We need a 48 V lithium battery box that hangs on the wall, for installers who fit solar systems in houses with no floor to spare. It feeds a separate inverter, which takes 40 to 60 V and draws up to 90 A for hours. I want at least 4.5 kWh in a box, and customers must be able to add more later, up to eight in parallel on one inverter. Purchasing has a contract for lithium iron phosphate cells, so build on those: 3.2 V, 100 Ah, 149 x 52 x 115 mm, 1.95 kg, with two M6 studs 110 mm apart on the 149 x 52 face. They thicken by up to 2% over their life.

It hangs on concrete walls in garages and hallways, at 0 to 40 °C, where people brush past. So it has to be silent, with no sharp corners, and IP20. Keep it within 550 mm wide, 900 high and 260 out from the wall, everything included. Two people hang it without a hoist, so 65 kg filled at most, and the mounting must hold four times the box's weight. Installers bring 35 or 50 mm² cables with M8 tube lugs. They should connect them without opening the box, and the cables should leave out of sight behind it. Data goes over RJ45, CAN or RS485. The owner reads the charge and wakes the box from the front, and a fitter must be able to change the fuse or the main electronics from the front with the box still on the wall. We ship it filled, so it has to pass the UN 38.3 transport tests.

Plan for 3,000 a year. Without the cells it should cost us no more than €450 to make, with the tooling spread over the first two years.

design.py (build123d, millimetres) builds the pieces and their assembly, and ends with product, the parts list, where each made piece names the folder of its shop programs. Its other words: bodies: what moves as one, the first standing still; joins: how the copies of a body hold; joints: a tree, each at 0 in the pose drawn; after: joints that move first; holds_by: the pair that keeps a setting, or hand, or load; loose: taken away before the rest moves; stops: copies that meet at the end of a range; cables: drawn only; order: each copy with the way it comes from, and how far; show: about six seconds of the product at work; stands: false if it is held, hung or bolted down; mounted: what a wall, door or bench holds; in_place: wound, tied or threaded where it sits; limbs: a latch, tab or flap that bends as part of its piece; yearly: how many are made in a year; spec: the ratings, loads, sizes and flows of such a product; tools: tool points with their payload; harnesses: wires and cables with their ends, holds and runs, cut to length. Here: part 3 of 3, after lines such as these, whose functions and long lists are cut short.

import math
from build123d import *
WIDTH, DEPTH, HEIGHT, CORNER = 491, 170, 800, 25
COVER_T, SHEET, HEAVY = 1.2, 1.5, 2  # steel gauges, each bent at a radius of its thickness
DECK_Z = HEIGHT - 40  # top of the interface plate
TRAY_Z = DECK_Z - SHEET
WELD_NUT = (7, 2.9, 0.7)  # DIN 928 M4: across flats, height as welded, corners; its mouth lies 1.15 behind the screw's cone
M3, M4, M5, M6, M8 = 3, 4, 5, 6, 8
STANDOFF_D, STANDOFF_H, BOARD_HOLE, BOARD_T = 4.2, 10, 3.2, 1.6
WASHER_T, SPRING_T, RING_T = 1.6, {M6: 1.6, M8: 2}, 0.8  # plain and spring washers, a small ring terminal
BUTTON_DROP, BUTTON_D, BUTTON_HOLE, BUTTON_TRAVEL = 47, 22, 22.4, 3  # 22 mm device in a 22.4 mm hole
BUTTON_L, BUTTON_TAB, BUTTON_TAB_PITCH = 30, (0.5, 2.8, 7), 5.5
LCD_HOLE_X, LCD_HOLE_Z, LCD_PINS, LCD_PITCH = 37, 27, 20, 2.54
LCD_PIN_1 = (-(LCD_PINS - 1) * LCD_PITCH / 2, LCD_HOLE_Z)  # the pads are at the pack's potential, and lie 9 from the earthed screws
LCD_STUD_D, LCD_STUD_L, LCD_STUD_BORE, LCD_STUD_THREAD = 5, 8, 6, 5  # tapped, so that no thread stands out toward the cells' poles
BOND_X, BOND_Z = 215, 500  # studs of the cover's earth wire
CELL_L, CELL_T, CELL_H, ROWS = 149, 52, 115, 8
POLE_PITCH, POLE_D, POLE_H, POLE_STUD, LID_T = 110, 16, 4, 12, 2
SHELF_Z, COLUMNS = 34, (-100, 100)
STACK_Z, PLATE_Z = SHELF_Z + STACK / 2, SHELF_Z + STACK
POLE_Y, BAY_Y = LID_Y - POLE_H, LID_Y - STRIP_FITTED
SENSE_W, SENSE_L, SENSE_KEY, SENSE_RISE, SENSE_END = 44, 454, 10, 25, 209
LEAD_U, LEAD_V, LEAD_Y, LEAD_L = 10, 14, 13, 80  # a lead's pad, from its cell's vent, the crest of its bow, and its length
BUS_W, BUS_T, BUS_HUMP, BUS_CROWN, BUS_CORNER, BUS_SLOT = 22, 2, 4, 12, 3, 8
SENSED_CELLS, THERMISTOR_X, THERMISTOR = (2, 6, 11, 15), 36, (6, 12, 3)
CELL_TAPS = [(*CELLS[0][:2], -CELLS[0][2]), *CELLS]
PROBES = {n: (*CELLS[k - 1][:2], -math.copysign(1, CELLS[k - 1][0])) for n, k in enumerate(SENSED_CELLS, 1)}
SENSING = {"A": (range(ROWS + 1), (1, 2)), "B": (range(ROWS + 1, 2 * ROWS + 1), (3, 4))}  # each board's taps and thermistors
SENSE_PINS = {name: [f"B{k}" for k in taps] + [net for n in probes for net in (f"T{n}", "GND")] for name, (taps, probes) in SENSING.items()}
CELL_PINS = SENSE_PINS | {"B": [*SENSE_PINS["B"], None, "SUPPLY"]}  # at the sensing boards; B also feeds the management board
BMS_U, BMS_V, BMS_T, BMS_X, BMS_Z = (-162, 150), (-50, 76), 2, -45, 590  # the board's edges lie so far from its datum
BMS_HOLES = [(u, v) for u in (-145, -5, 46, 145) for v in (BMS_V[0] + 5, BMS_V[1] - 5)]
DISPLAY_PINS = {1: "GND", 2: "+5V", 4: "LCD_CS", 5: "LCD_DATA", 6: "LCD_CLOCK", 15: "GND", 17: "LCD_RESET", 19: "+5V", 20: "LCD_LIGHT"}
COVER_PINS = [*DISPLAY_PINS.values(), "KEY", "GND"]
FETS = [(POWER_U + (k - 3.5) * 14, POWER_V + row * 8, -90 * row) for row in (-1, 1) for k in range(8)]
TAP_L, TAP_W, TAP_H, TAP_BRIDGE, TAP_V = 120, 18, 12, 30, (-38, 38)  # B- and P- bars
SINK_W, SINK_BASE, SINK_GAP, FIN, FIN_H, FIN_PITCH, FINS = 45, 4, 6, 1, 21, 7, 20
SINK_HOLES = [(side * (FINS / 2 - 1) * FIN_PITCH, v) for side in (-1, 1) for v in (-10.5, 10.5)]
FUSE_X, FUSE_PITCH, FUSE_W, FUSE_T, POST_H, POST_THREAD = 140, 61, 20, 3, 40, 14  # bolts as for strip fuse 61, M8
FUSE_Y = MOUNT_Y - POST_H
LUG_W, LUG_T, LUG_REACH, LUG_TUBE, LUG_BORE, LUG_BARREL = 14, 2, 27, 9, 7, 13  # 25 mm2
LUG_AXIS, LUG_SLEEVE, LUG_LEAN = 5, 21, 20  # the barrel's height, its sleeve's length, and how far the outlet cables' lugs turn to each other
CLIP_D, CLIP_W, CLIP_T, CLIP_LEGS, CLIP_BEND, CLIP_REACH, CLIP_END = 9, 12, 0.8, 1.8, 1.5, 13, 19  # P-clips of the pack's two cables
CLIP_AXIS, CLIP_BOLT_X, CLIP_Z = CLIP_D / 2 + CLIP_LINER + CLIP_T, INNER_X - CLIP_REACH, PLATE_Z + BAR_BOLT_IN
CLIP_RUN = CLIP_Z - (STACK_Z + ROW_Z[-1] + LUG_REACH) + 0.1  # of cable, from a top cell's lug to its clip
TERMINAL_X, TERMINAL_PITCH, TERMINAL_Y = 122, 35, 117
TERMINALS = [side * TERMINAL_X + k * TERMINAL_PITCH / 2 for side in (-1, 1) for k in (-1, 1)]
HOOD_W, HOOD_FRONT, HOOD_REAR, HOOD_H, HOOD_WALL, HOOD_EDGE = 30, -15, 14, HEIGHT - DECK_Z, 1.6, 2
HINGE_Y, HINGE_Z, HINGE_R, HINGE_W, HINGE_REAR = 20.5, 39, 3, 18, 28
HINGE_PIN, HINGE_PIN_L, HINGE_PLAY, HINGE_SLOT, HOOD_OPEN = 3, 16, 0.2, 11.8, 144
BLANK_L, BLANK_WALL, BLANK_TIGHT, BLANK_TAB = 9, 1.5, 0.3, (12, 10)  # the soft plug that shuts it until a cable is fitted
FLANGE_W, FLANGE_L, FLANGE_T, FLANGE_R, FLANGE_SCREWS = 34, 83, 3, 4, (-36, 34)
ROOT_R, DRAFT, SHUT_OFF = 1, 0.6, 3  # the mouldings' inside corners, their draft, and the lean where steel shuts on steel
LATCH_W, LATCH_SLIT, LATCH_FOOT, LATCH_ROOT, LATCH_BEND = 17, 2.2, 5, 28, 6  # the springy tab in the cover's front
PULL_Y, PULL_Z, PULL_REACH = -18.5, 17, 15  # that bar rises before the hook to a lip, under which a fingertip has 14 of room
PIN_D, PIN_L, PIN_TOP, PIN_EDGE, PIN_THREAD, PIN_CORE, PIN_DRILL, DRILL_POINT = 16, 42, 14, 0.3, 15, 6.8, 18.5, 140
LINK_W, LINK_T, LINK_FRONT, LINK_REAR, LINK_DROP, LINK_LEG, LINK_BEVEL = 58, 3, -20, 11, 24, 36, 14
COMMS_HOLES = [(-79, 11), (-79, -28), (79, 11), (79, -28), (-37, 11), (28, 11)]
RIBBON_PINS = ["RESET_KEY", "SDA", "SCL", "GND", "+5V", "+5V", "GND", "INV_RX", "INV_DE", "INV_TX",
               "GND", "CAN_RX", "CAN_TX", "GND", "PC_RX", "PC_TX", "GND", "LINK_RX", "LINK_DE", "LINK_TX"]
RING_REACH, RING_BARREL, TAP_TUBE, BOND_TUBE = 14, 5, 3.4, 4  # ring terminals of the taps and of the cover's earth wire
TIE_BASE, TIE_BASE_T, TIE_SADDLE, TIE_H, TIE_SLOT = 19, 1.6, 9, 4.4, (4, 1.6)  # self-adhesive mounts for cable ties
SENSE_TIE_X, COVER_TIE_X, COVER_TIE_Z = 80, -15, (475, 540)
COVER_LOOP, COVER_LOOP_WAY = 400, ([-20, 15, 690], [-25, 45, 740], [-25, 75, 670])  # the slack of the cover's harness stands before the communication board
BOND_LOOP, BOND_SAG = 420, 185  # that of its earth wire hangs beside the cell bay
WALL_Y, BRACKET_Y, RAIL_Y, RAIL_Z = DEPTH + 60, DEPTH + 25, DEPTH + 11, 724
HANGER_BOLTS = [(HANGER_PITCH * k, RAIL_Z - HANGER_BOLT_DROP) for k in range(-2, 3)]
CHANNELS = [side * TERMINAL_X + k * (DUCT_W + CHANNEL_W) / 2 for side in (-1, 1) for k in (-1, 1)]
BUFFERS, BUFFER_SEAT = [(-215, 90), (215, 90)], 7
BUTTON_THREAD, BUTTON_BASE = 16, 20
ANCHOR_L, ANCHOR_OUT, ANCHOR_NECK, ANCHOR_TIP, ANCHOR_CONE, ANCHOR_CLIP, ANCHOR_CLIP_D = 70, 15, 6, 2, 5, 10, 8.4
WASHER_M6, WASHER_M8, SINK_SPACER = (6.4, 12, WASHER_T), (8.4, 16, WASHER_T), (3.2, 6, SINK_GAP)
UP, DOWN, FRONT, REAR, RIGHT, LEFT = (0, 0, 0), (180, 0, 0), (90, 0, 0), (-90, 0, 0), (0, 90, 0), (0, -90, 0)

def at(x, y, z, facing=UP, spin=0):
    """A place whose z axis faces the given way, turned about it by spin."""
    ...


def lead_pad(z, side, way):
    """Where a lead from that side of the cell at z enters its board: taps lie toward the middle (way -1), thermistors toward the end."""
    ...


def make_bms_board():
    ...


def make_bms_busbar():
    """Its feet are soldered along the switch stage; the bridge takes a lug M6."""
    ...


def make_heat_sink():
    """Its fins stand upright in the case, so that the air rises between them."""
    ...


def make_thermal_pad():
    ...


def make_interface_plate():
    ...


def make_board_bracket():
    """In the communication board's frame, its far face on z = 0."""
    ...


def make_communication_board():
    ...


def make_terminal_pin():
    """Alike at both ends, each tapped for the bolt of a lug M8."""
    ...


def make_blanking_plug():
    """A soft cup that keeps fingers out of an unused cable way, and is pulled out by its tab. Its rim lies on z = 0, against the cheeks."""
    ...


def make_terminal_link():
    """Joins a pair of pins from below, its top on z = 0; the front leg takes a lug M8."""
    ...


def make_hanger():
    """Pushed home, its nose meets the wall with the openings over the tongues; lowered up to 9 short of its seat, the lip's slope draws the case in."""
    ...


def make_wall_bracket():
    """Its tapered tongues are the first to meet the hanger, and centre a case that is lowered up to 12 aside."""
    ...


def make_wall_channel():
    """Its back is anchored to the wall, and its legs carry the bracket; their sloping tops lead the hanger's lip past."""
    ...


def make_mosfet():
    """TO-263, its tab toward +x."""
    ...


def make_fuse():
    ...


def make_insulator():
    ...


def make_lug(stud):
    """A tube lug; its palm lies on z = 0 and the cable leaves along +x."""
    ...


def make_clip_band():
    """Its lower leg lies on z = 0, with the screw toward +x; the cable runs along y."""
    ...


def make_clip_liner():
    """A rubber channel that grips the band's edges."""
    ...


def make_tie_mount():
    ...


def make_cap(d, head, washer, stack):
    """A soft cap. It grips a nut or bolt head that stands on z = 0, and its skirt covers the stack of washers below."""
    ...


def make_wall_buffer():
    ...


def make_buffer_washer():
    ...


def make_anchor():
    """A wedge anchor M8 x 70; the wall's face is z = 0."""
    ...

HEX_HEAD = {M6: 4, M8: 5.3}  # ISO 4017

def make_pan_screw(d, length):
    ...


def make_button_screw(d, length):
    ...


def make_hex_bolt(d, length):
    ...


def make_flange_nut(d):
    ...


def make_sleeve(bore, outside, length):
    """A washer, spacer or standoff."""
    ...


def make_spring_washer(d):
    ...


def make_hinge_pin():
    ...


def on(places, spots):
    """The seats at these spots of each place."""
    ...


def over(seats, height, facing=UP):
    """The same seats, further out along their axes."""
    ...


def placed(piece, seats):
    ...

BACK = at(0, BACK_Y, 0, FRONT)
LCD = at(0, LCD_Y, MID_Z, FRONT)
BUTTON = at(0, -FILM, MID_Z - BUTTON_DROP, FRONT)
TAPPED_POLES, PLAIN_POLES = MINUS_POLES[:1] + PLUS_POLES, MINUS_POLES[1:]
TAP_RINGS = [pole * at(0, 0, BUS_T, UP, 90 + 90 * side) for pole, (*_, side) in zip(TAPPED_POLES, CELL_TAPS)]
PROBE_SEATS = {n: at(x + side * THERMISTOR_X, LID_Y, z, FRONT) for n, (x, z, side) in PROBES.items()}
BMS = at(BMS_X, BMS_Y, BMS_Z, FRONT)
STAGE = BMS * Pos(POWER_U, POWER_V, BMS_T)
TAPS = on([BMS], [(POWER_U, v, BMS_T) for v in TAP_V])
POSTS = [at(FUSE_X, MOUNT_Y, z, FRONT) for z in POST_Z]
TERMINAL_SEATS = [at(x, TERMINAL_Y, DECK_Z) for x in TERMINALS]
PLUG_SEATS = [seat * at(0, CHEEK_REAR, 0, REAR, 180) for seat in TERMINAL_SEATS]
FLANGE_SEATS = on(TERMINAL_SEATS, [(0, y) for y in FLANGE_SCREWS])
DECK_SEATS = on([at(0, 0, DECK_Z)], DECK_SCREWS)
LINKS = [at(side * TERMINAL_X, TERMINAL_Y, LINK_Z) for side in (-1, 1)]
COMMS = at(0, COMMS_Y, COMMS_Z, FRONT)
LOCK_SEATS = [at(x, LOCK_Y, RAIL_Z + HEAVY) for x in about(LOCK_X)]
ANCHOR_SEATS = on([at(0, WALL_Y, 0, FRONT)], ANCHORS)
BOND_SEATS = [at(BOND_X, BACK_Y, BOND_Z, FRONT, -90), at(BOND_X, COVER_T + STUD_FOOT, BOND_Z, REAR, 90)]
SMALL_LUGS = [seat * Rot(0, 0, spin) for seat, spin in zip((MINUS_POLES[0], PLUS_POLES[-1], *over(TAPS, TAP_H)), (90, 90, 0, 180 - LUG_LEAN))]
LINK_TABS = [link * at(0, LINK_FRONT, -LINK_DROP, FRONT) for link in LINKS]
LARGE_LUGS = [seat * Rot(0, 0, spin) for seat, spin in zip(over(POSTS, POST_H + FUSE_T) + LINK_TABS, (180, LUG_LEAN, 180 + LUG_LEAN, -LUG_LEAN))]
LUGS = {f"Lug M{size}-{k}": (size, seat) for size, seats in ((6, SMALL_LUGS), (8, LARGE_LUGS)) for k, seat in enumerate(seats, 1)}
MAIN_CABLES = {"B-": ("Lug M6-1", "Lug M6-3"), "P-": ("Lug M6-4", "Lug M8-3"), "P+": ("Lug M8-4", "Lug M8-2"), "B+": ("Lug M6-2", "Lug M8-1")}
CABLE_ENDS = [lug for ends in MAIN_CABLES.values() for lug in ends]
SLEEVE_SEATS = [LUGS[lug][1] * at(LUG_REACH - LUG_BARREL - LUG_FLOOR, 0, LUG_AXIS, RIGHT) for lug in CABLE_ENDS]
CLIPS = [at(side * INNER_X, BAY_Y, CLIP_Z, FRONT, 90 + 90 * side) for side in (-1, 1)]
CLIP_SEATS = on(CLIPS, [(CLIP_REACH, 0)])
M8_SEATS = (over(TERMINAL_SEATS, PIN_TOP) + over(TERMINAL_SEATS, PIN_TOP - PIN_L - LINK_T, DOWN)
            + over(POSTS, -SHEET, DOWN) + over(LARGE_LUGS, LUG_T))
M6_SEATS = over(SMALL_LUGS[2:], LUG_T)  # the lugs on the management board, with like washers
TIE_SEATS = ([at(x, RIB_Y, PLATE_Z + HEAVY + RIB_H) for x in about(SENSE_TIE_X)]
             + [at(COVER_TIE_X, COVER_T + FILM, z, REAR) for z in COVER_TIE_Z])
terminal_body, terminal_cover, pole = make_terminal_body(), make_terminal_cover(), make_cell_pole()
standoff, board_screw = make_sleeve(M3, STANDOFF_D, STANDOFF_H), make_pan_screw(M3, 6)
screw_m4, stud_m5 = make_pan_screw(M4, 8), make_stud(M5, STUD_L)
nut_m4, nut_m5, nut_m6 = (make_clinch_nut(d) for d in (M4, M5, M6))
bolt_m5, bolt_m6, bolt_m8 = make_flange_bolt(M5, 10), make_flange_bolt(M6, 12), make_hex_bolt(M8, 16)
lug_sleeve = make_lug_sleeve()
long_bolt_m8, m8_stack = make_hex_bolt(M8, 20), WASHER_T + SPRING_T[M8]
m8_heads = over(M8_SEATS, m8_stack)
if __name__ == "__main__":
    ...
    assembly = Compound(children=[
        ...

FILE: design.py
        BMS * make_bms_board(),  # BMS board-1
        *placed(board_screw, over(on([BMS], BMS_HOLES), BMS_T)),  # BMS screw
        *placed(make_mosfet(), [BMS * at(u, v, BMS_T, UP, spin) for u, v, spin in FETS]),  # MOSFET
        *placed(make_bms_busbar(), TAPS),  # BMS busbar
        *placed(nut_m6, over(TAPS, TAP_H - BUS_T, DOWN)),  # Busbar nut
        STAGE * Pos(0, 0, SINK_GAP) * make_heat_sink(),  # Heat sink-1
        STAGE * at(0, 0, SINK_GAP, DOWN) * make_thermal_pad(),  # Thermal pad-1
        *placed(make_sleeve(*SINK_SPACER), on([STAGE], SINK_HOLES)),  # Sink spacer
        *placed(make_pan_screw(M3, 12), over(on([STAGE], SINK_HOLES), -BMS_T, DOWN)),  # Sink screw
        *placed(make_insulator(), POSTS),  # Fuse insulator
        at(FUSE_X, FUSE_Y, BMS_Z, FRONT) * make_fuse(),  # Fuse-1
        *placed(make_lug(M6), SMALL_LUGS),  # Lug M6
        *placed(make_lug(M8), LARGE_LUGS),  # Lug M8
        *placed(lug_sleeve, SLEEVE_SEATS[:4]),  # Black lug sleeve
        *placed(lug_sleeve, SLEEVE_SEATS[4:]),  # Red lug sleeve
        *placed(make_clip_band(), CLIPS),  # Cable clip band
        *placed(make_clip_liner(), CLIPS),  # Cable clip liner
        *placed(nut_m5, over(CLIP_SEATS, -HEAVY, DOWN)),  # Clip nut
        *placed(bolt_m5, over(CLIP_SEATS, CLIP_LEGS)),  # Clip bolt
        *placed(make_sleeve(*WASHER_M6), M6_SEATS),  # BMS washer
        *placed(make_spring_washer(M6), over(M6_SEATS, WASHER_T)),  # BMS spring washer
        *placed(make_hex_bolt(M6, 12), over(M6_SEATS, WASHER_T + SPRING_T[M6])),  # BMS bolt
        *placed(make_tie_mount(), TIE_SEATS),  # Tie mount

        at(0, 0, TRAY_Z) * make_interface_plate(),  # Interface plate-1
        *placed(screw_m4, DECK_SEATS),  # Interface screw
        COMMS * Pos(0, 0, -STANDOFF_H) * make_board_bracket(),  # Board bracket-1
        *placed(standoff, over(on([COMMS], COMMS_HOLES), -STANDOFF_H)),  # Bracket standoff
        COMMS * make_communication_board(),  # Communication board-1
        *placed(board_screw, over(on([COMMS], COMMS_HOLES), BOARD_T)),  # Communication screw
        *placed(nut_m4, over(FLANGE_SEATS, -SHEET, DOWN)),  # Interface nut
        *placed(terminal_body, TERMINAL_SEATS[:2]),  # Black terminal body
        *placed(terminal_body, TERMINAL_SEATS[2:]),  # Red terminal body
        *placed(terminal_cover, TERMINAL_SEATS[:2]),  # Black terminal cover
        *placed(terminal_cover, TERMINAL_SEATS[2:]),  # Red terminal cover
        *placed(make_terminal_pin(), over(TERMINAL_SEATS, PIN_TOP - PIN_L / 2)),  # Terminal pin
        *placed(make_hinge_pin(), [seat * at(HINGE_PIN_L / 2, HINGE_Y, HINGE_Z, RIGHT) for seat in TERMINAL_SEATS]),  # Hinge pin
        *placed(make_blanking_plug(), PLUG_SEATS),  # Blanking plug
        *placed(screw_m4, over(FLANGE_SEATS, FLANGE_T)),  # Flange screw
        *placed(make_terminal_link(), LINKS),  # Terminal link
        *placed(make_sleeve(*WASHER_M8), M8_SEATS),  # Washer
        *placed(make_spring_washer(M8), over(M8_SEATS, WASHER_T)),  # Spring washer
        *placed(bolt_m8, m8_heads[:8]),  # Terminal bolt
        *placed(bolt_m8, m8_heads[8:10]),  # Insulator bolt
        *placed(long_bolt_m8, m8_heads[10:12]),  # Fuse bolt
        *placed(make_cap(M8, HEX_HEAD[M8], FUSE_W, m8_stack), m8_heads[10:12]),  # Bolt cap
        *placed(long_bolt_m8, m8_heads[12:]),  # Lug bolt
        *placed(make_flange_nut(M8), over(LINK_TABS, -LINK_T, DOWN)),  # Link nut

        at(0, 0, RAIL_Z) * make_hanger(),  # Hanger-1
        *placed(make_button_screw(M6, 12), over(on([BACK], HANGER_BOLTS), -SHEET - HEAVY, DOWN)),  # Hanger bolt
        *placed(make_wall_buffer(), over(on([BACK], BUFFERS), -SHEET)),  # Wall buffer
        *placed(make_buffer_washer(), over(on([BACK], BUFFERS), -SHEET)),  # Buffer washer
        *placed(make_pan_screw(M6, 16), over(on([BACK], BUFFERS), -SHEET - BUFFER_SEAT, DOWN)),  # Buffer screw
        at(0, 0, RAIL_Z) * make_wall_bracket(),  # Wall bracket-1
        *placed(make_wall_channel(), [at(x, 0, RAIL_Z) for x in CHANNELS]),  # Wall channel
        *placed(nut_m5, over(LOCK_SEATS, -2 * HEAVY, DOWN)),  # Bracket nut
        *placed(bolt_m5, LOCK_SEATS),  # Locking bolt
        *placed(make_anchor(), ANCHOR_SEATS),  # Wall anchor
        *placed(make_flange_nut(M8), over(ANCHOR_SEATS, HEAVY)),  # Anchor nut
    ])


# ======== Product

COARSE = {M3: 0.5, M4: 0.7, M5: 0.8, M6: 1, M8: 1.25, BUTTON_D: 1}
PAINT = "#c4c4c4 paint"
CELL = "prismatic LiFePO4 cell 3.2 V 100 Ah, 149 x 52 x 115, M6 studs"
DISPLAY = "graphic LCD module 128 x 64 dots, serial, blue backlight, 80 x 60, M3 holes, 5 V 0.5 W"
PUSH_BUTTON = "stainless push button switch 22 mm, flat cap 19, momentary, 5 A"
RUBBER_FOOT = "rubber foot 40 x 60, screw hole M6, 36 kg"
P_CLIP = "P-clip 9 mm, band 12 wide, rubber-lined steel, M5"
SHRINK_TUBE = "heat-shrink tube {}, adhesive-lined polyolefin, flame-retardant, 600 V 125 C"
X, Y, Z, NX, NY, NZ = [1, 0, 0], [0, 1, 0], [0, 0, 1], [-1, 0, 0], [0, -1, 0], [0, 0, -1]


def thread(male, d, z0, z1, x=0, y=0):
    return {"male": male, "d": d, "pitch": COARSE[d], "from": [x, y, z0], "to": [x, y, z1]}


def made(material, finish, *names, **more):
    return {name: {"folder": name.lower().replace(" ", "_").replace("-", "_"), "material": material, "finish": finish, **more} for name in names}


def standard(kind, *names):
    return {name: {"bought": kind} for name in names}


def bought(kind, material, finish, grams, *names, **more):
    return {name: {"bought": kind, "material": material, "finish": finish, "grams": grams, **more} for name in names}


def copies(name, last, first=1):
    return [f"{name}-{k}" for k in range(first, last + 1)]


def joined(how, names, hosts):
    """Joins the copies to their hosts, an even share to each in turn."""
    return [[name, hosts[k * len(hosts) // len(names)], how] for k, name in enumerate(names)]


def put(names, way=None, travel=30):
    return {"put": [names] if isinstance(names, str) else names, **({"from": way, "travel": travel} if way else {})}


def reach(names, *moves):
    """A step that comes in from the open front and then goes round a corner."""
    return {"put": names, "path": [*moves, [0, -DEPTH, 0]]}


def group(name, first, *steps):
    return {"group": name, "steps": [put(first), *steps]}


def bolted(bolts, first, way):
    """The steps of M8 joints, whose washers are numbered from first."""
    last = first + len(bolts) - 1
    return [put(copies("Washer", last, first), way), put(copies("Spring washer", last, first), way), put(bolts, way)]


def tightened(poles):
    """The steps of these poles' joints; each nut is capped as soon as it is tight."""
    return [put([f"{name}-{k}" for k in poles], NY) for name in ("Pole washer", "Conical washer", "Pole nut", "Pole cap")]


def sleeved(lug):
    """The steps of a main cable's lug: it gets its sleeve, and is laid on its seat."""
    sleeve = LUG_SLEEVES[CABLE_ENDS.index(lug)]
    return [group(lug.lower(), lug, put(sleeve, list(LUGS[lug][1].x_axis.direction))), put(f"@{lug.lower()}", NY)]


def lug_end(name, size, seat, length=LUG_REACH, height=LUG_AXIS):
    """Where a cable leaves the barrel of its lug."""
    mouth = seat * Pos(length, 0, height)
    return {"on": name, "drawn": name, "by": f"ring M{size}", "at": list(mouth.position), "out": list(mouth.x_axis.direction)}


def main_cable(name, colour, *way, clip=None):
    """A 25 mm2 cable between two lugs, laid when both are in place."""
    start, end = MAIN_CABLES[name]
    holds = {"clip": {"by": f"Cable clip liner-{clip}", "at": list((CLIPS[clip - 1] * Pos(0, 0, CLIP_AXIS)).position), "along": Z}} if clip else {}
    return {"name": name, "after": f"@{end.lower()}", "ends": {"a": lug_end(start, *LUGS[start]), "b": lug_end(end, *LUGS[end])}, "holds": holds,
            "runs": [["a", *way, "b"]], "wires": [[name, "a.1", "b.1", f"25 mm2 {colour} silicone", 100]]}


def tie(number, bundle, along):
    """A cable tie round a bundle of that diameter, on a mount."""
    return {"tie": f"Tie mount-{number}", "at": list((TIE_SEATS[number - 1] * Pos(0, 0, TIE_H + bundle / 2)).position), "along": along}


def tap_lead(board, pin, k):
    """From a pad of a sensing board, over the bar's flange, to a ring under a pole nut."""
    x, z, side = CELL_TAPS[k]
    ring = lug_end(f"Tap ring-{k + 1}", 6, TAP_RINGS[k], RING_REACH, TAP_TUBE / 2)
    crest = [x + side * SENSE_W / 2, LEAD_Y, STACK_Z + lead_pad(z, side, -0.7)[1]]
    return {"name": f"Tap B{k}", "after": ring["on"], "ends": {"pad": {"board": f"Sensing board {board}-1", "ref": f"W{pin}", "out": NY}, "pole": ring},
            "runs": [["pad", LEAD_L, crest, "pole"]], "wires": [[f"TAP{k}", "pad.1", "pole.1", f"AWG22 {TAP_COLOURS[k]} silicone", 0.1]]}


def probe_lead(board, pad, n):
    """A thermistor's own two wires, soldered to a sensing board."""
    x, z, side = PROBES[n]
    way = math.copysign(1, z - STACK_Z)
    root = PROBE_SEATS[n] * Pos(0, way * THERMISTOR[1] / 2, THERMISTOR[2] / 2)
    crest = [x + side * SENSE_W / 2, LEAD_Y, STACK_Z + lead_pad(z, side, 1.2)[1]]
    return {"name": f"Thermistor T{n}", "after": f"Thermistor-{n}",
            "ends": {"pad": {"board": f"Sensing board {board}-1", "ref": f"X{pad}", "out": NY},
                     "head": {"on": f"Thermistor-{n}", "by": "lead", "at": list(root.position), "out": [0, 0, way], "row": X, "pitch": 1}},
            "runs": [["pad", LEAD_L, crest, "head"]], "wires": [[net, f"pad.{pin}", f"head.{pin}", "AWG28 black PTFE"] for pin, net in ((1, f"T{n}"), (2, "GND"))]}


def sensing_harness(board, number, header, after):
    """From a sensing board, over the compression plate's flange to a tie on its rib, and on to the management board."""
    x, colours = COLUMNS[number - 1], [TAP_COLOURS[k] for k in SENSING[board][0]] + 2 * ["yellow", "grey"]
    ends = {"cells": {"board": f"Sensing board {board}-1", "ref": "J1"}, "bms": {"board": "BMS board-1", "ref": header}}
    runs = [{"via": ["cells", 115, [x, BAY_Y + 5, PLATE_Z + 45], "tie", 90, "bms"], "cover": "braid"}]
    wires = [[net, f"cells.{pin}", f"bms.{pin}", f"AWG24 {colour}", 0.1] for pin, (net, colour) in enumerate(zip(SENSE_PINS[board], colours), 1)]
    if "SUPPLY" in CELL_PINS[board]:
        ends["supply"] = {"board": "BMS board-1", "ref": "J7", "after": "Bond nut-1"}  # plugged last
        runs.append({"via": ["tie", 70, "supply"], "cover": "sleeve"})
        wires.append(["SUPPLY", f"cells.{len(CELL_PINS[board])}", "supply.1", "AWG22 red", 2.5])
    return {"name": f"Sensing {board}", "after": after, "ends": ends, "holds": {"tie": tie(number, 7, X)}, "runs": runs, "wires": wires}


def cover_harness():
    """Soldered to display and button and tied to the cover; its loop lets the cover stand 200 off while a hand pulls the plug."""
    pads = {str(pin): list((LCD * Pos(LCD_PIN_1[0] + LCD_PITCH * (pin - 1), LCD_PIN_1[1], -BOARD_T)).position) for pin in DISPLAY_PINS}
    tabs = BUTTON * Pos(-BUTTON_TAB_PITCH / 2, BUTTON_TAB[1] / 2, -BUTTON_L - BUTTON_TAB[2] / 2)
    far_ends = [f"display.{pin}" for pin in pads] + ["button.1", "button.2"]
    colours = ["black", "red", "yellow", "green", "blue", "black", "white", "red", "grey", "orange", "black"]
    return {"name": "Cover", "after": "LCD screw-1",
            "ends": {"bms": {"board": "BMS board-1", "ref": "J6", "after": "@cover"},
                     "display": {"on": "LCD board-1", "by": "solder", "at": [COVER_TIE_X, *pads["1"][1:]], "out": Y, "pins": pads},
                     "button": {"on": "Button body-1", "by": "solder", "at": list(tabs.position), "out": Z, "row": X, "pitch": BUTTON_TAB_PITCH}},
            "holds": {"lower": tie(3, 5, Z), "upper": tie(4, 5, Z)},
            "runs": [["display", 55, "lower"], {"via": ["button", 130, "lower"], "cover": "twisted"},
                     {"via": ["lower", 67, [COVER_TIE_X, 14, sum(COVER_TIE_Z) / 2], "upper", COVER_LOOP, *COVER_LOOP_WAY, "bms"], "cover": "braid"}],
            "wires": [[net, f"bms.{pin}", end, f"AWG26 {colour}", 0.1] for pin, (net, end, colour) in enumerate(zip(COVER_PINS, far_ends, colours), 1)]}


TAP_COLOURS = ["black", *(2 * ROWS - 1) * ["white"], "red"]
BODIES = copies("Black terminal body", 2) + copies("Red terminal body", 2)
HOODS = copies("Black terminal cover", 2) + copies("Red terminal cover", 2)
FLAPS = ["minus cover 1", "minus cover 2", "plus cover 1", "plus cover 2"]

LATCHES = [f"{flap} latch" for flap in FLAPS]
PLUGS = {f"plug {k}": name for k, name in enumerate(copies("Blanking plug", 4), 1)}
LATCH_BOX = [[-(LATCH_W + LATCH_SLIT) / 2, HOOD_FRONT - PULL_REACH - ROOT_R, FLANGE_T], [(LATCH_W + LATCH_SLIT) / 2, HOOD_FRONT + 2 * HOOD_WALL, LATCH_ROOT - ROOT_R]]
LUG_SLEEVES = copies("Black lug sleeve", 4) + copies("Red lug sleeve", 4)
BUSBARS, BUSBAR_SLEEVES = copies("Series busbar", 14) + ["Bridge busbar-1"], copies("Busbar sleeve", 14) + ["Bridge sleeve-1"]
LIPS = [("Side lip-1", 1, 5, X), ("Side lip-2", 6, 10, NX), ("End lip-1", 11, 13, Z), ("End lip-2", 14, 16, NZ)]  # nuts, their side
BRIDGE_POLES = [ROWS + 1, len(TAPPED_POLES) + ROWS]  # numbers of the bridge's two joints; the first has a tap
LAST_CAP = f"Pole cap-{BRIDGE_POLES[-1]}"
SERVICE_LUG = MAIN_CABLES["P+"][1]  # on the fuse's outlet
CELL_ROWS = [(ROWS - k, ROWS + 1 + k) for k in range(ROWS)]  # cell numbers, from the shelf upward

product = {
    "name": "Wall-mounted 48 V lithium battery box",
    "yearly": 3000,
    "pieces": {
        **made("steel DC01", PAINT, "Shell", "Shell corner", "Top cap", "Recess tray", "Side lip", "End lip", "Handle pocket",
               "Front cover", "Interface plate", "Board bracket"),
        **made("mild steel S235", PAINT, "Cell shelf", "Stack rib"),
        **made("structural steel S355", PAINT, "Bay wall", "Compression plate", "Hold-down bar", "Hanger", "Wall bracket", "Wall channel"),
        **made("galvanised steel DX51D", "zinc steel", "Electronics plate"),
        **made("PC", "#0b0b0b plastic", "Fascia"),
        **made("PC", "#1b449c clear plastic", "Display pane"),
        **made("PC V0", "black plastic", "Cover liner"),
        **made("G10 laminate", "#d6c83a plastic", "Back liner", "Side liner", "End liner"),
        **made("foam", "black rubber", "Cell pad"),  # microcellular polyurethane, 70 kPa at a tenth and 300 at half its thickness, adhesive on one face
        **made("foam", "black rubber", "Foam strip"),  # flame-retardant EVA, adhesive on one face
        **made("silicone", "#8fa3b8 plastic", "Thermal pad"),  # a soft gap filler with ceramic in it, 3 W/mK
        **made("copper ETP", "tin", "Series busbar", "Bridge busbar", "BMS busbar", "Terminal link"),
        **made("copper ETP", "tin", "Terminal pin", threads=[thread(False, M8, s * PIN_L / 2, s * (PIN_L / 2 - PIN_THREAD)) for s in (1, -1)]),
        **made("aluminium 6063-T6", "black anodised aluminium", "Heat sink", threads=[thread(False, M3, 0, SINK_BASE, *spot) for spot in SINK_HOLES]),
        **made("FR4", "green", "Sensing board A", "Sensing board B", "BMS board", "Communication board"),
        **made("PA6-GF30 V0", "#222222 plastic", "Black terminal body", folder="terminal_body"),
        **made("PA6-GF30 V0", "#b5120c plastic", "Red terminal body", folder="terminal_body"),
        **made("PC V0", "#222222 plastic", "Black terminal cover", folder="terminal_cover"),
        **made("PC V0", "#b5120c plastic", "Red terminal cover", folder="terminal_cover"),
        **made("TPE", "black rubber", "Blanking plug"),
        **bought(CELL, "aluminium case, blue film", "blue plastic", 1944, "Cell"),
        **bought(CELL, "aluminium", "aluminium", 3, "Cell plus pole", "Cell minus pole", threads=[thread(True, M6, 0, POLE_STUD)]),
        **bought("NTC thermistor 10k B3435, flat epoxy head, with leads", "epoxy", "black plastic", 0.5, "Thermistor"),
        **bought("N-channel MOSFET CSD19536KTT, 100 V 2 mR, TO-263, 0.55 W", "epoxy", "black plastic", 1.5, "MOSFET"),
        **bought("sand-filled bolt-in fuse 125 A 150 V DC 50 kA, M8 at 61", "copper, tinned", "tin", 70, "Fuse"),
        **bought("push-on insulating cap with skirt, 10 across flats, flame-retardant silicone", "silicone", "#f07818 rubber", 1.5, "Pole cap"),
        **bought("push-on insulating cap with skirt, 13 across flats, flame-retardant silicone", "silicone", "red rubber", 3, "Bolt cap"),
        **bought("busbar insulator 40 high M8", "BMC with brass inserts", "red plastic", 79.2, "Fuse insulator",
                 threads=[thread(False, M8, 0, POST_THREAD), thread(False, M8, POST_H, POST_H - POST_THREAD)]),
        **bought("bare ring terminal 25 mm2, M6", "copper, tinned", "tin", 6.9, "Lug M6"),
        **bought("bare ring terminal 25 mm2, M8", "copper, tinned", "tin", 6.6, "Lug M8"),
        **bought(SHRINK_TUBE.format("12/4"), "polyolefin", "black plastic", 0.3, "Black lug sleeve", flexible=True),
        **bought(SHRINK_TUBE.format("12/4 red"), "polyolefin", "red plastic", 0.3, "Red lug sleeve", flexible=True),
        **bought(SHRINK_TUBE.format("24/8 x 35"), "polyolefin", "#f07818 plastic", 0.8, "Busbar sleeve", flexible=True),
        **bought(SHRINK_TUBE.format("24/8 x 70"), "polyolefin", "#f07818 plastic", 1.6, "Bridge sleeve", flexible=True),
        **bought(P_CLIP, "zinc steel", "zinc steel", 5.2, "Cable clip band"),
        **bought(P_CLIP, "rubber", "black rubber", 1, "Cable clip liner", flexible=True),
        **bought("bare ring terminal 0.5 mm2, M6", "copper, tinned", "tin", 1, "Tap ring"),
        **bought("bare ring terminal 2.5 mm2, M5", "copper, tinned", "tin", 0.9, "Bond ring"),
        **bought(DISPLAY, "glass-filled epoxy board", "green", 20.7, "LCD board"),
        **bought(DISPLAY, "mild steel", "black", 12.2, "LCD bezel"),
        **bought(DISPLAY, "glass and acrylic light guide", "blue, lit", 36.4, "LCD screen"),
        **bought(PUSH_BUTTON, "stainless steel 304", "stainless steel", 28.8, "Button body", threads=[thread(True, BUTTON_D, 0, -BUTTON_THREAD)]),
        **bought(PUSH_BUTTON, "stainless steel 304", "stainless steel", 4.8, "Button cap"),
        **bought(PUSH_BUTTON, "nickel brass", "nickel", 5, "Button nut", threads=[thread(False, BUTTON_D, 0, 3)]),
        **bought(RUBBER_FOOT, "rubber", "black rubber", 27.2, "Wall buffer"),
        **bought(RUBBER_FOOT, "zinc steel", "zinc steel", 1.1, "Buffer washer"),
        **bought("wedge anchor M8 x 70, zinc plated", "steel", "zinc steel", 27, "Wall anchor", threads=[thread(True, M8, -ANCHOR_OUT, ANCHOR_OUT)]),
        **bought("countersunk screw M4 x 8, cross recess, DIN 965", "stainless steel 304", "stainless steel", 0.9, "Cover screw", threads=[thread(True, M4, -2, -8)]),
        **bought("hex flange bolt M5 x 10, class 8.8, zinc plated, DIN 6921", "steel, class 8.8", "zinc steel", 4.2,
                 "Compression bolt", "Bar bolt", "Clip bolt", "Locking bolt", threads=[thread(True, M5, -1.6, -10)]),
        **bought("hex flange bolt M6 x 12, class 8.8, zinc plated, DIN 6921", "steel, class 8.8", "zinc steel", 7.5,
                 "Earth bolt", threads=[thread(True, M6, -2, -12)]),
        **bought("serrated flange nut M5, class 8, zinc plated, DIN 6923", "steel, class 8", "zinc steel", 2.1, "Plate nut", "Bond nut", threads=[thread(False, M5, 0, 5)]),
        **bought("serrated flange nut M8, class 8, zinc plated, DIN 6923", "steel, class 8", "zinc steel", 7.9, "Link nut", "Anchor nut", threads=[thread(False, M8, 0, 8)]),
        **bought("square weld nut M4, DIN 928, unplated steel", "mild steel S235", "steel", 0.8, "Lip nut", threads=[thread(False, M4, 0, WELD_NUT[1])]),
        **bought("tapped weld stud M3, 5 x 8, ISO 13918 IT, steel 4.8, copper plated", "mild steel S235", "copper plated steel", 1.1, "LCD stud",
                 threads=[thread(False, M3, LCD_STUD_L, LCD_STUD_L - LCD_STUD_THREAD)]),
        **bought("weld stud M5 x 12, ISO 13918 PT, steel 4.8, copper plated", "mild steel S235", "copper plated steel", 1.6, "Cover earth stud", threads=[thread(True, M5, 1.8, 12)]),
        **bought("plain washer M6, NF E 25-514 M, 6.4 x 14 x 1.2", "zinc steel", "zinc steel", 1.1, "Pole washer"),
        **bought("conical spring washer M6, DIN 6796, 6.4 x 14 x 1.5", "spring steel", "zinc steel", 1.4, "Conical washer"),
        **bought("spring lock washer M6, DIN 127 B, 6.1 x 11.8 x 1.6", "zinc steel", "zinc steel", 0.9, "BMS spring washer"),
        **bought("spring lock washer M8, DIN 127 B, 8.1 x 14.8 x 2", "zinc steel", "zinc steel", 1.6, "Spring washer"),
        **bought("round spacer M3 x 6, bore 3.2, outside 6, nylon", "pa6", "natural white nylon", 0.14, "Sink spacer"),
        **bought("slotted spring pin ISO 13337 3 x 16, light duty, stainless", "stainless spring steel 301", "stainless steel", 0.27, "Hinge pin", flexible=True),
        **bought("self-adhesive cable tie mount 19 x 19, four-way, nylon", "pa6", "natural white nylon", 0.8, "Tie mount"),
        **standard("CLINCH M4", "Tray nut", "Interface nut"),
        **standard("CLINCH M5", "Bay nut", "Bar nut", "Clip nut", "Bracket nut"),
        **standard("CLINCH M6", "Back nut", "Busbar nut", "Earth nut"),
        **standard("STUD M5x12", "Plate stud", "Shell earth stud"),
        **standard("STANDOFF M3x25", "Bar standoff"),
        **standard("STANDOFF M3x10", "BMS standoff", "Bracket standoff"),
        **standard("ISO7045 M3x6", "Sensing screw", "BMS screw", "Communication screw", "LCD screw"),
        **standard("ISO7045 M3x12", "Sink screw"),
        **standard("ISO7045 M4x8", "Interface screw", "Flange screw"),
        **standard("ISO7045 M6x16", "Buffer screw"),
        **standard("ISO4017 M6x12", "BMS bolt"),
        **standard("ISO4017 M8x16", "Terminal bolt", "Insulator bolt"),
        **standard("ISO4017 M8x20", "Fuse bolt", "Lug bolt"),
        **standard("ISO7380 M6x12", "Hanger bolt"),
        **standard("ISO4032 M6", "Pole nut"),
        **standard("ISO7089 M6", "Earth washer", "BMS washer"),
        **standard("ISO7089 M8", "Washer"),
    },
    "bodies": {"case": ["Shell-1"], "button": ["Button cap-1"], **{body: [name] for body, name in (*zip(FLAPS, HOODS), *PLUGS.items())}},
    "joins": [
        # Laser-welded seams, dressed before coating
        *joined("weld", copies("Shell corner", 4) + ["Recess tray-1", "Top cap-1"], ["Shell-1"]),
        *joined("weld", copies("Shell corner", 2) + ["Recess tray-1"], ["Top cap-1"]),
        # Spot welds, and plug welds under the bay walls
        *joined("weld", copies("Side lip", 2) + copies("Handle pocket", 2) + copies("Bay wall", 4) + ["End lip-1"], ["Shell-1"]),
        ["End lip-2", "Top cap-1", "weld"], ["Board bracket-1", "Interface plate-1", "weld"],
        *joined("weld", copies("Stack rib", 2), ["Cell shelf-1", "Compression plate-1"]),
        *joined("weld", copies("Bay wall", 4), ["Cell shelf-1"]),
        # MIG plug welds from outside, through the back onto the shelf's rear flange, dressed flush; spot welds along its front foot
        ["Cell shelf-1", "Shell-1", "weld"],
        # MIG fillets outside both legs of each channel
        *joined("weld", copies("Wall channel", 4), ["Wall bracket-1"]),
        # Projection welds
        *joined("weld", copies("Lip nut", 10), copies("Side lip", 2)),
        *joined("weld", copies("Lip nut", 16, 11), copies("End lip", 2)),
        # Stud welds
        *joined("weld", copies("LCD stud", 4) + ["Cover earth stud-1"], ["Front cover-1"]),
        # Self-clinching fasteners: the sheet flows into a groove of their shank, which is drawn plain
        *joined("press", copies("Tray nut", 8) + ["Earth nut-1"], ["Recess tray-1"]),
        *joined("press", copies("Bay nut", 8), copies("Bay wall", 4)),
        *joined("press", copies("Bar nut", 8), ["Cell shelf-1", "Compression plate-1"]),
        *joined("press", copies("Clip nut", 2), ["Compression plate-1"]),
        *joined("press", copies("Back nut", 7) + copies("Plate stud", 4) + ["Shell earth stud-1"], ["Shell-1"]),
        *joined("press", copies("Bar standoff", 10), copies("Hold-down bar", 2)),
        *joined("press", copies("BMS standoff", 8), ["Electronics plate-1"]),
        *joined("press", copies("Busbar nut", 2), copies("BMS busbar", 2)),
        *joined("press", copies("Bracket standoff", 6), ["Board bracket-1"]),
        *joined("press", copies("Interface nut", 8), ["Interface plate-1"]),
        *joined("press", copies("Bracket nut", 2), ["Wall bracket-1"]),
        # Terminals
        *joined("overmould", BODIES, copies("Terminal pin", 4)),  # over waist and knurls; the knurls are drawn plain
        *joined("press", copies("Hinge pin", 4), BODIES),  # 3.3 when free, and drawn as sprung into its holes
        # Soft caps, pushed over the live nuts and the fuse's bolts
        *joined("press", copies("Pole cap", 32) + copies("Bolt cap", 2), copies("Pole nut", 32) + copies("Fuse bolt", 2)),
        # Self-adhesive sheets and pads, and thermistors in heat-conducting glue
        *joined("glue", ["Fascia-1", "Cover liner-1"], ["Front cover-1"]),
        *joined("glue", copies("Back liner", 2), ["Shell-1"]),
        *joined("glue", copies("Side liner", 4), copies("Bay wall", 4)),
        *joined("glue", copies("End liner", 4), ["Cell shelf-1", "Compression plate-1"]),
        *joined("glue", copies("Cell pad", 18), copies("End liner", 2) + [f"Cell-{k}" for pair in CELL_ROWS for k in pair]),
        *joined("glue", copies("Foam strip", 4), copies("Hold-down bar", 2)),
        *joined("glue", copies("Thermistor", 4), [f"Cell-{k}" for k in SENSED_CELLS]),
        *joined("glue", copies("Tie mount", 4), ["Stack rib-2", "Cover liner-1"]),
        ["Thermal pad-1", "Heat sink-1", "glue"], ["Display pane-1", "Fascia-1", "glue"],
        # Adhesive-lined sleeves, shrunk on
        *joined("glue", BUSBAR_SLEEVES + LUG_SLEEVES, BUSBARS + CABLE_ENDS),
        # Reflow
        *joined("solder", copies("MOSFET", 16) + copies("BMS busbar", 2), ["BMS board-1"]),
    ],
    "joints": [
        *[{"name": flap, "type": "hinge", "on": "case", "moves": flap, "at": [x, TERMINAL_Y + HINGE_Y, DECK_Z + HINGE_Z], "axis": NX,
           "range": [0, HOOD_OPEN], "after": {latch: LATCH_BEND}, "holds_by": [name, body]}
          for flap, latch, name, body, x in zip(FLAPS, LATCHES, HOODS, BODIES, TERMINALS)],
        *[{"name": plug, "type": "slide", "on": "case", "moves": plug, "at": list(seat.position), "axis": Y, "range": [0, 2 * BLANK_L], "loose": True}
          for plug, seat in zip(PLUGS, PLUG_SEATS)],
        {"name": "button", "type": "slide", "on": "case", "moves": "button", "at": list(BUTTON.position), "axis": Y, "range": [0, BUTTON_TRAVEL]},
    ],
    "limbs": [{"name": latch, "of": name, "box": LATCH_BOX, "at": [x, TERMINAL_Y + HOOD_FRONT + HOOD_WALL / 2, DECK_Z + LATCH_BOX[1][2]],
               "axis": NX, "range": [0, LATCH_BEND]} for latch, name, x in zip(LATCHES, HOODS, TERMINALS)],
    # An open terminal cover lies past centre on its stop
    "stops": [{"joint": flap, "at": angle, "between": [name, body]} for flap, name, body in zip(FLAPS, HOODS, BODIES) for angle in (0, HOOD_OPEN)],
    # Supply: the sixteen cells, 51.2 V (40 to 58.4), 100 A; both poles float.
    #   Plus: cell 16, cable B+, fuse 125 A, cable P+, link, red terminals. The lug of P+ on the fuse is the service break.
    #   Minus: cell 1, cable B-, shunts and MOSFETs of the BMS, cable P-, link, black terminals.
    # The BMS is fed from cell 16 through a 3 A fuse on sensing board B (0.1 A, back through its B- bar), so it outlives the main fuse.
    #   Its 10 A charge limiter returns up to 2.5 A through the same wire; the cell monitor stops it together with the charge MOSFETs.
    #   The BMS makes 12 V for its gates, 5 V and 3.3 V; the button or a charger wakes it.
    #   Cell taps and thermistors: leads to the sensing boards, a 1 A fuse in each tap, then a harness from each board.
    #   Display (5 V, 0.1 A) and button (wake input): the cover's harness.
    #   Communication board (5 V, 0.2 A): a ribbon.
    # Earth: bolt M6 in the recess, the welded case, and a wire to the cover; the screwed plates bond through bare seats.
    "harnesses": [
        # Clips keep the pack's cables, which lie before the fuse, off the compression plate's edge, and their pull off the poles
        main_cable("B-", "black", CLIP_RUN, "clip", 148, clip=1),
        main_cable("P-", "black", 125),
        main_cable("P+", "red", 120),
        main_cable("B+", "red", CLIP_RUN, "clip", 138, clip=2),
        *[tap_lead(board, pin, k) for board, (taps, _) in SENSING.items() for pin, k in enumerate(taps, 1)],
        *[probe_lead(board, pad, n) for board, (_, probes) in SENSING.items() for pad, n in enumerate(probes, 1)],
        sensing_harness("A", 1, "J3", LAST_CAP), sensing_harness("B", 2, "J4", "Bond ring-1"),  # the low cells first
        {"name": "Ribbon", "after": LAST_CAP,
         "ends": {"bms": {"board": "BMS board-1", "ref": "J5", "exit": Z}, "ports": {"board": "Communication board-1", "ref": "J7", "exit": NZ}},
         "runs": [["bms", 80, "ports"]],
         "cables": [{"kind": "ribbon 20-way", "from": "bms", "to": "ports",
                     "cores": [[net, str(pin), str(pin), "grey", 0.1] for pin, net in enumerate(RIBBON_PINS, 1)]}]},
        cover_harness(),
        {"name": "Cover earth", "after": "Bond ring-1",
         "ends": {end: lug_end(f"Bond ring-{k + 1}", 5, BOND_SEATS[k], RING_REACH, BOND_TUBE / 2) for k, end in enumerate(("case", "cover"))},
         "runs": [["case", BOND_LOOP, [BOND_X, DEPTH / 2, BOND_Z - BOND_SAG], "cover"]],
         "wires": [["PE", "case.1", "cover.1", "2.5 mm2 green-yellow"]]},
    ],
    "order": [
        # The case is welded
        put("Shell-1"), put(copies("Back nut", 7), NY), put(copies("Plate stud", 4) + ["Shell earth stud-1"], Y),
        put(copies("Shell corner", 4), NY, 160),
        put("Handle pocket-1", X), put("Handle pocket-2", NX),
        group("shelf", "Cell shelf-1", put(copies("Bar nut", 4), Y), put("Stack rib-1", NZ, 60)), put("@shelf", NY, 160),
        *[step for k in range(1, 5) for step in (group(f"wall {k}", f"Bay wall-{k}", put(copies("Bay nut", 2 * k, 2 * k - 1), NZ)), put(f"@wall {k}", NY, 160))],
        group("top", "Recess tray-1", put(copies("Tray nut", 8), NZ), put("Earth nut-1", NY), put("Top cap-1", Z)), put("@top", NY, 160),
        *[step for name, first, last, way in LIPS for step in (group(name.lower(), name, put(copies("Lip nut", last, first), way)), put(f"@{name.lower()}", NY))],
        # After coating: hanger, buffers, liners and cells
        put("Hanger-1", Y), put(copies("Hanger bolt", 5), Y),
        *[put([f"Wall buffer-{k}", f"Buffer washer-{k}"], Y) for k in (1, 2)], put(copies("Buffer screw", 2), Y, 75),
        put(copies("Back liner", 2), NY, 170), put(copies("Side liner", 4), NY, 170), put(copies("End liner", 2), NY, 170),
        put(copies("Cell pad", 2), Z),
        *[step for r, pair in enumerate(CELL_ROWS) for step in (
            *[put([f"Cell-{k}", f"Cell plus pole-{k}", f"Cell minus pole-{k}"], NY, 170) for k in pair],
            put(copies("Cell pad", 2 * r + 4, 2 * r + 3), Z))],
        group("compression plate", "Compression plate-1", put(copies("Bar nut", 8, 5) + copies("Clip nut", 2), Y), put("Stack rib-2", Z),
              put(copies("End liner", 4, 3), NZ), put(copies("Tie mount", 2), Z)),
        reach(["@compression plate"], [0, 0, 5]), reach(copies("Compression bolt", 8), [0, 0, 40]),
        *[step for k in (1, 2) for step in (
            group(f"bar {k}", f"Hold-down bar-{k}", put(copies("Bar standoff", 5 * k, 5 * k - 4), Y), put(copies("Foam strip", 2 * k, 2 * k - 1), Y)),
            put(f"@bar {k}", NY, 60))],
        put(copies("Bar bolt", 8), NY), put(["Sensing board A-1", "Sensing board B-1"], NY, 50), put(copies("Sensing screw", 10), NY),
        put(copies("Thermistor", 4), NY, 60),
        # Electronics
        *[group(f"busbar {k}", f"BMS busbar-{k}", put(f"Busbar nut-{k}", Y)) for k in (1, 2)],
        group("sink", "Heat sink-1", put("Thermal pad-1", Y)),
        group("bms", "BMS board-1", put(copies("MOSFET", 16), NY), put("@busbar 1", NY), put("@busbar 2", NY),
              put(copies("Sink spacer", 4), NY), put("@sink", NY), put(copies("Sink screw", 4), Y)),
        group("electronics", "Electronics plate-1", put(copies("BMS standoff", 8), Y), put(copies("Fuse insulator", 2), NY),
              *bolted(copies("Insulator bolt", 2), 9, Y), put("@bms", NY, 50), put(copies("BMS screw", 8), NY)),
        put("@electronics", NY, 170), put(copies("Plate nut", 4), NY),
        # Interface plate. Each terminal body is moulded round its pin, not put on it
        *[group(f"terminal {k + 1}", f"Terminal pin-{k + 1}", put(BODIES[k], Z, 50), *bolted([f"Terminal bolt-{k + 1}"], k + 1, Z),
                put(HOODS[k], Z, 50), put(f"Hinge pin-{k + 1}", X)) for k in range(4)],
        group("bracket", "Board bracket-1", put(copies("Bracket standoff", 6), Y)),
        group("interface", "Interface plate-1", put(copies("Interface nut", 8), NZ), put("@bracket", NZ),
              {"put": ["Communication board-1"], "path": [[0, 0, -4], [0, -5, 0], [0, 0, -60]]}, put(copies("Communication screw", 6), NY),
              *[put(f"@terminal {k}", Z, 50) for k in range(1, 5)], put(copies("Flange screw", 8), Z, 50), put(list(PLUGS.values()), Y),
              put(copies("Terminal link", 2), NZ), *bolted(copies("Terminal bolt", 8, 5), 5, NZ)),
        put("@interface", Z, 120), put(copies("Interface screw", 8), Z, 50), put("Earth washer-1", Y, 120), put("Earth bolt-1", Y, 120),
        # Main cables: minus first, then plus; the fuse's outlet stays open
        put("Fuse-1", NY, 120), *[put([f"Cable clip band-{k}", f"Cable clip liner-{k}"], NY) for k in (1, 2)],
        *[step for lug in CABLE_ENDS if lug != SERVICE_LUG for step in sleeved(lug)],
        *[put(copies(name, 2), NY) for name in ("Clip bolt", "BMS washer", "BMS spring washer", "BMS bolt")],
        *bolted(copies("Lug bolt", 2), 13, NY), reach(copies("Link nut", 2), [0, 15, 0], [0, 0, -30]),
        *bolted(["Fuse bolt-1"], 11, NY), put("Bolt cap-1", NY),
        # The busbars come only now, so that plates and main cables are fitted beside one cell's voltage at most.
        # Their sleeves are slid on wide and shrunk in place
        *[group(bar.lower(), bar, {"put": [sleeve], "in_place": "threaded"}) for bar, sleeve in zip(BUSBARS, BUSBAR_SLEEVES)],
        *[put(f"@{bar.lower()}", NY, 50) for bar in BUSBARS[:-1]],
        put([f"Tap ring-{k}" for k in range(1, 18) if k not in BRIDGE_POLES], NY), *tightened([k for k in range(1, 33) if k not in BRIDGE_POLES]),
        # The bridge joins the two columns when the other bars are tight and capped. It is no service link.
        put("@bridge busbar-1", NY, 50), put(f"Tap ring-{BRIDGE_POLES[0]}", NY), *tightened(BRIDGE_POLES),
        # Only a whole string is plugged to the BMS: J3, J4, then J7. They come out the other way round before any pole nut or cable B- is loosened.
        put("Bond ring-1", NY), put("Bond nut-1", NY),
        # The service break is closed last and opened first. It lies past the last tap, so no current can go round it through the monitor.
        *sleeved(SERVICE_LUG), *bolted(["Fuse bolt-2"], 12, NY), put("Bolt cap-2", NY),
        # The cover; its studs are welded on before it is coated
        group("cover", "Front cover-1", put(copies("LCD stud", 4) + ["Cover earth stud-1"], Y), put("Fascia-1", NY), put("Display pane-1", Y),
              put("Cover liner-1", Y), put(copies("Tie mount", 4, 3), Y), put(["Button body-1", "Button cap-1"], NY, 50), put("Button nut-1", Y, 50),
              put(["LCD board-1", "LCD bezel-1", "LCD screen-1"], Y, 50), put(copies("LCD screw", 4), Y),
              put("Bond ring-2", Y), put("Bond nut-2", Y)),
        put("@cover", NY, 60),
        *[put(copies("Cover screw", last, first), [-v for v in way]) for _, first, last, way in LIPS],
        # On the wall: the anchors are set first, the bracket is bolted on, and the case is lowered onto it; here the bracket moves
        group("wall bracket", "Wall bracket-1", put(copies("Bracket nut", 2), NZ), put(copies("Wall channel", 4), Y),
              put(copies("Wall anchor", 4), Y), put(copies("Anchor nut", 4), NY, 60)),
        {"put": ["@wall bracket"], "path": [[0, 0, -45], [0, 40, 0]]}, put(copies("Locking bolt", 2), Z, 90),
    ],
    "show": [
        {"move": {latch: LATCH_BEND for latch in LATCHES}, "seconds": 0.3},
        {"move": {flap: HOOD_OPEN for flap in FLAPS[:2]}, "seconds": 1.1},
        {"move": {flap: HOOD_OPEN for flap in FLAPS[2:]}, "seconds": 1.1},
        {"move": {flap: 0 for flap in FLAPS}, "seconds": 1.4},
        {"move": {latch: 0 for latch in LATCHES}, "seconds": 0.2},
        {"move": {"button": BUTTON_TRAVEL}, "seconds": 0.4},
        {"move": {"button": 0}, "seconds": 0.4},
        {"light": True, "seconds": 1.1},
    ],
    "stands": False,
    "mounted": ["Wall bracket-1", *copies("Wall anchor", 4)],
    "spec": {
        "size": [WIDTH, None, HEIGHT],
        "grams": 54200,
        "volts": 51.2, "amps": 100, "ka": 5, "watts_lost": 120, "cooling": "AN", "ip": 20,  # fault current and loss from an estimated 12 mOhm in all
        "loads": [{"on": "Cell shelf-1", "newtons": 1850, "way": NZ}],  # with its own weight, the wall mounting's proof load of 2.4 kN
        "mates": [["Terminal pin-1", "M8"], ["Terminal pin-4", "M8"], ["Cell plus pole-16", "stud M6"],
                  ["Lug M6-2", "lug M6"], ["Lug M8-1", "lug M8"], ["Fuse-1", "strip fuse 61"], ["Fuse insulator-1", "strip holder 61"],
                  ["Button body-1", "22 mm device"], ["Front cover-1", "22 mm hole"]],
        "swap": {"pull": Z, "grip": "Handle pocket-1", "release": "Locking bolt-1", "live": False, "tools": True},
    },
}
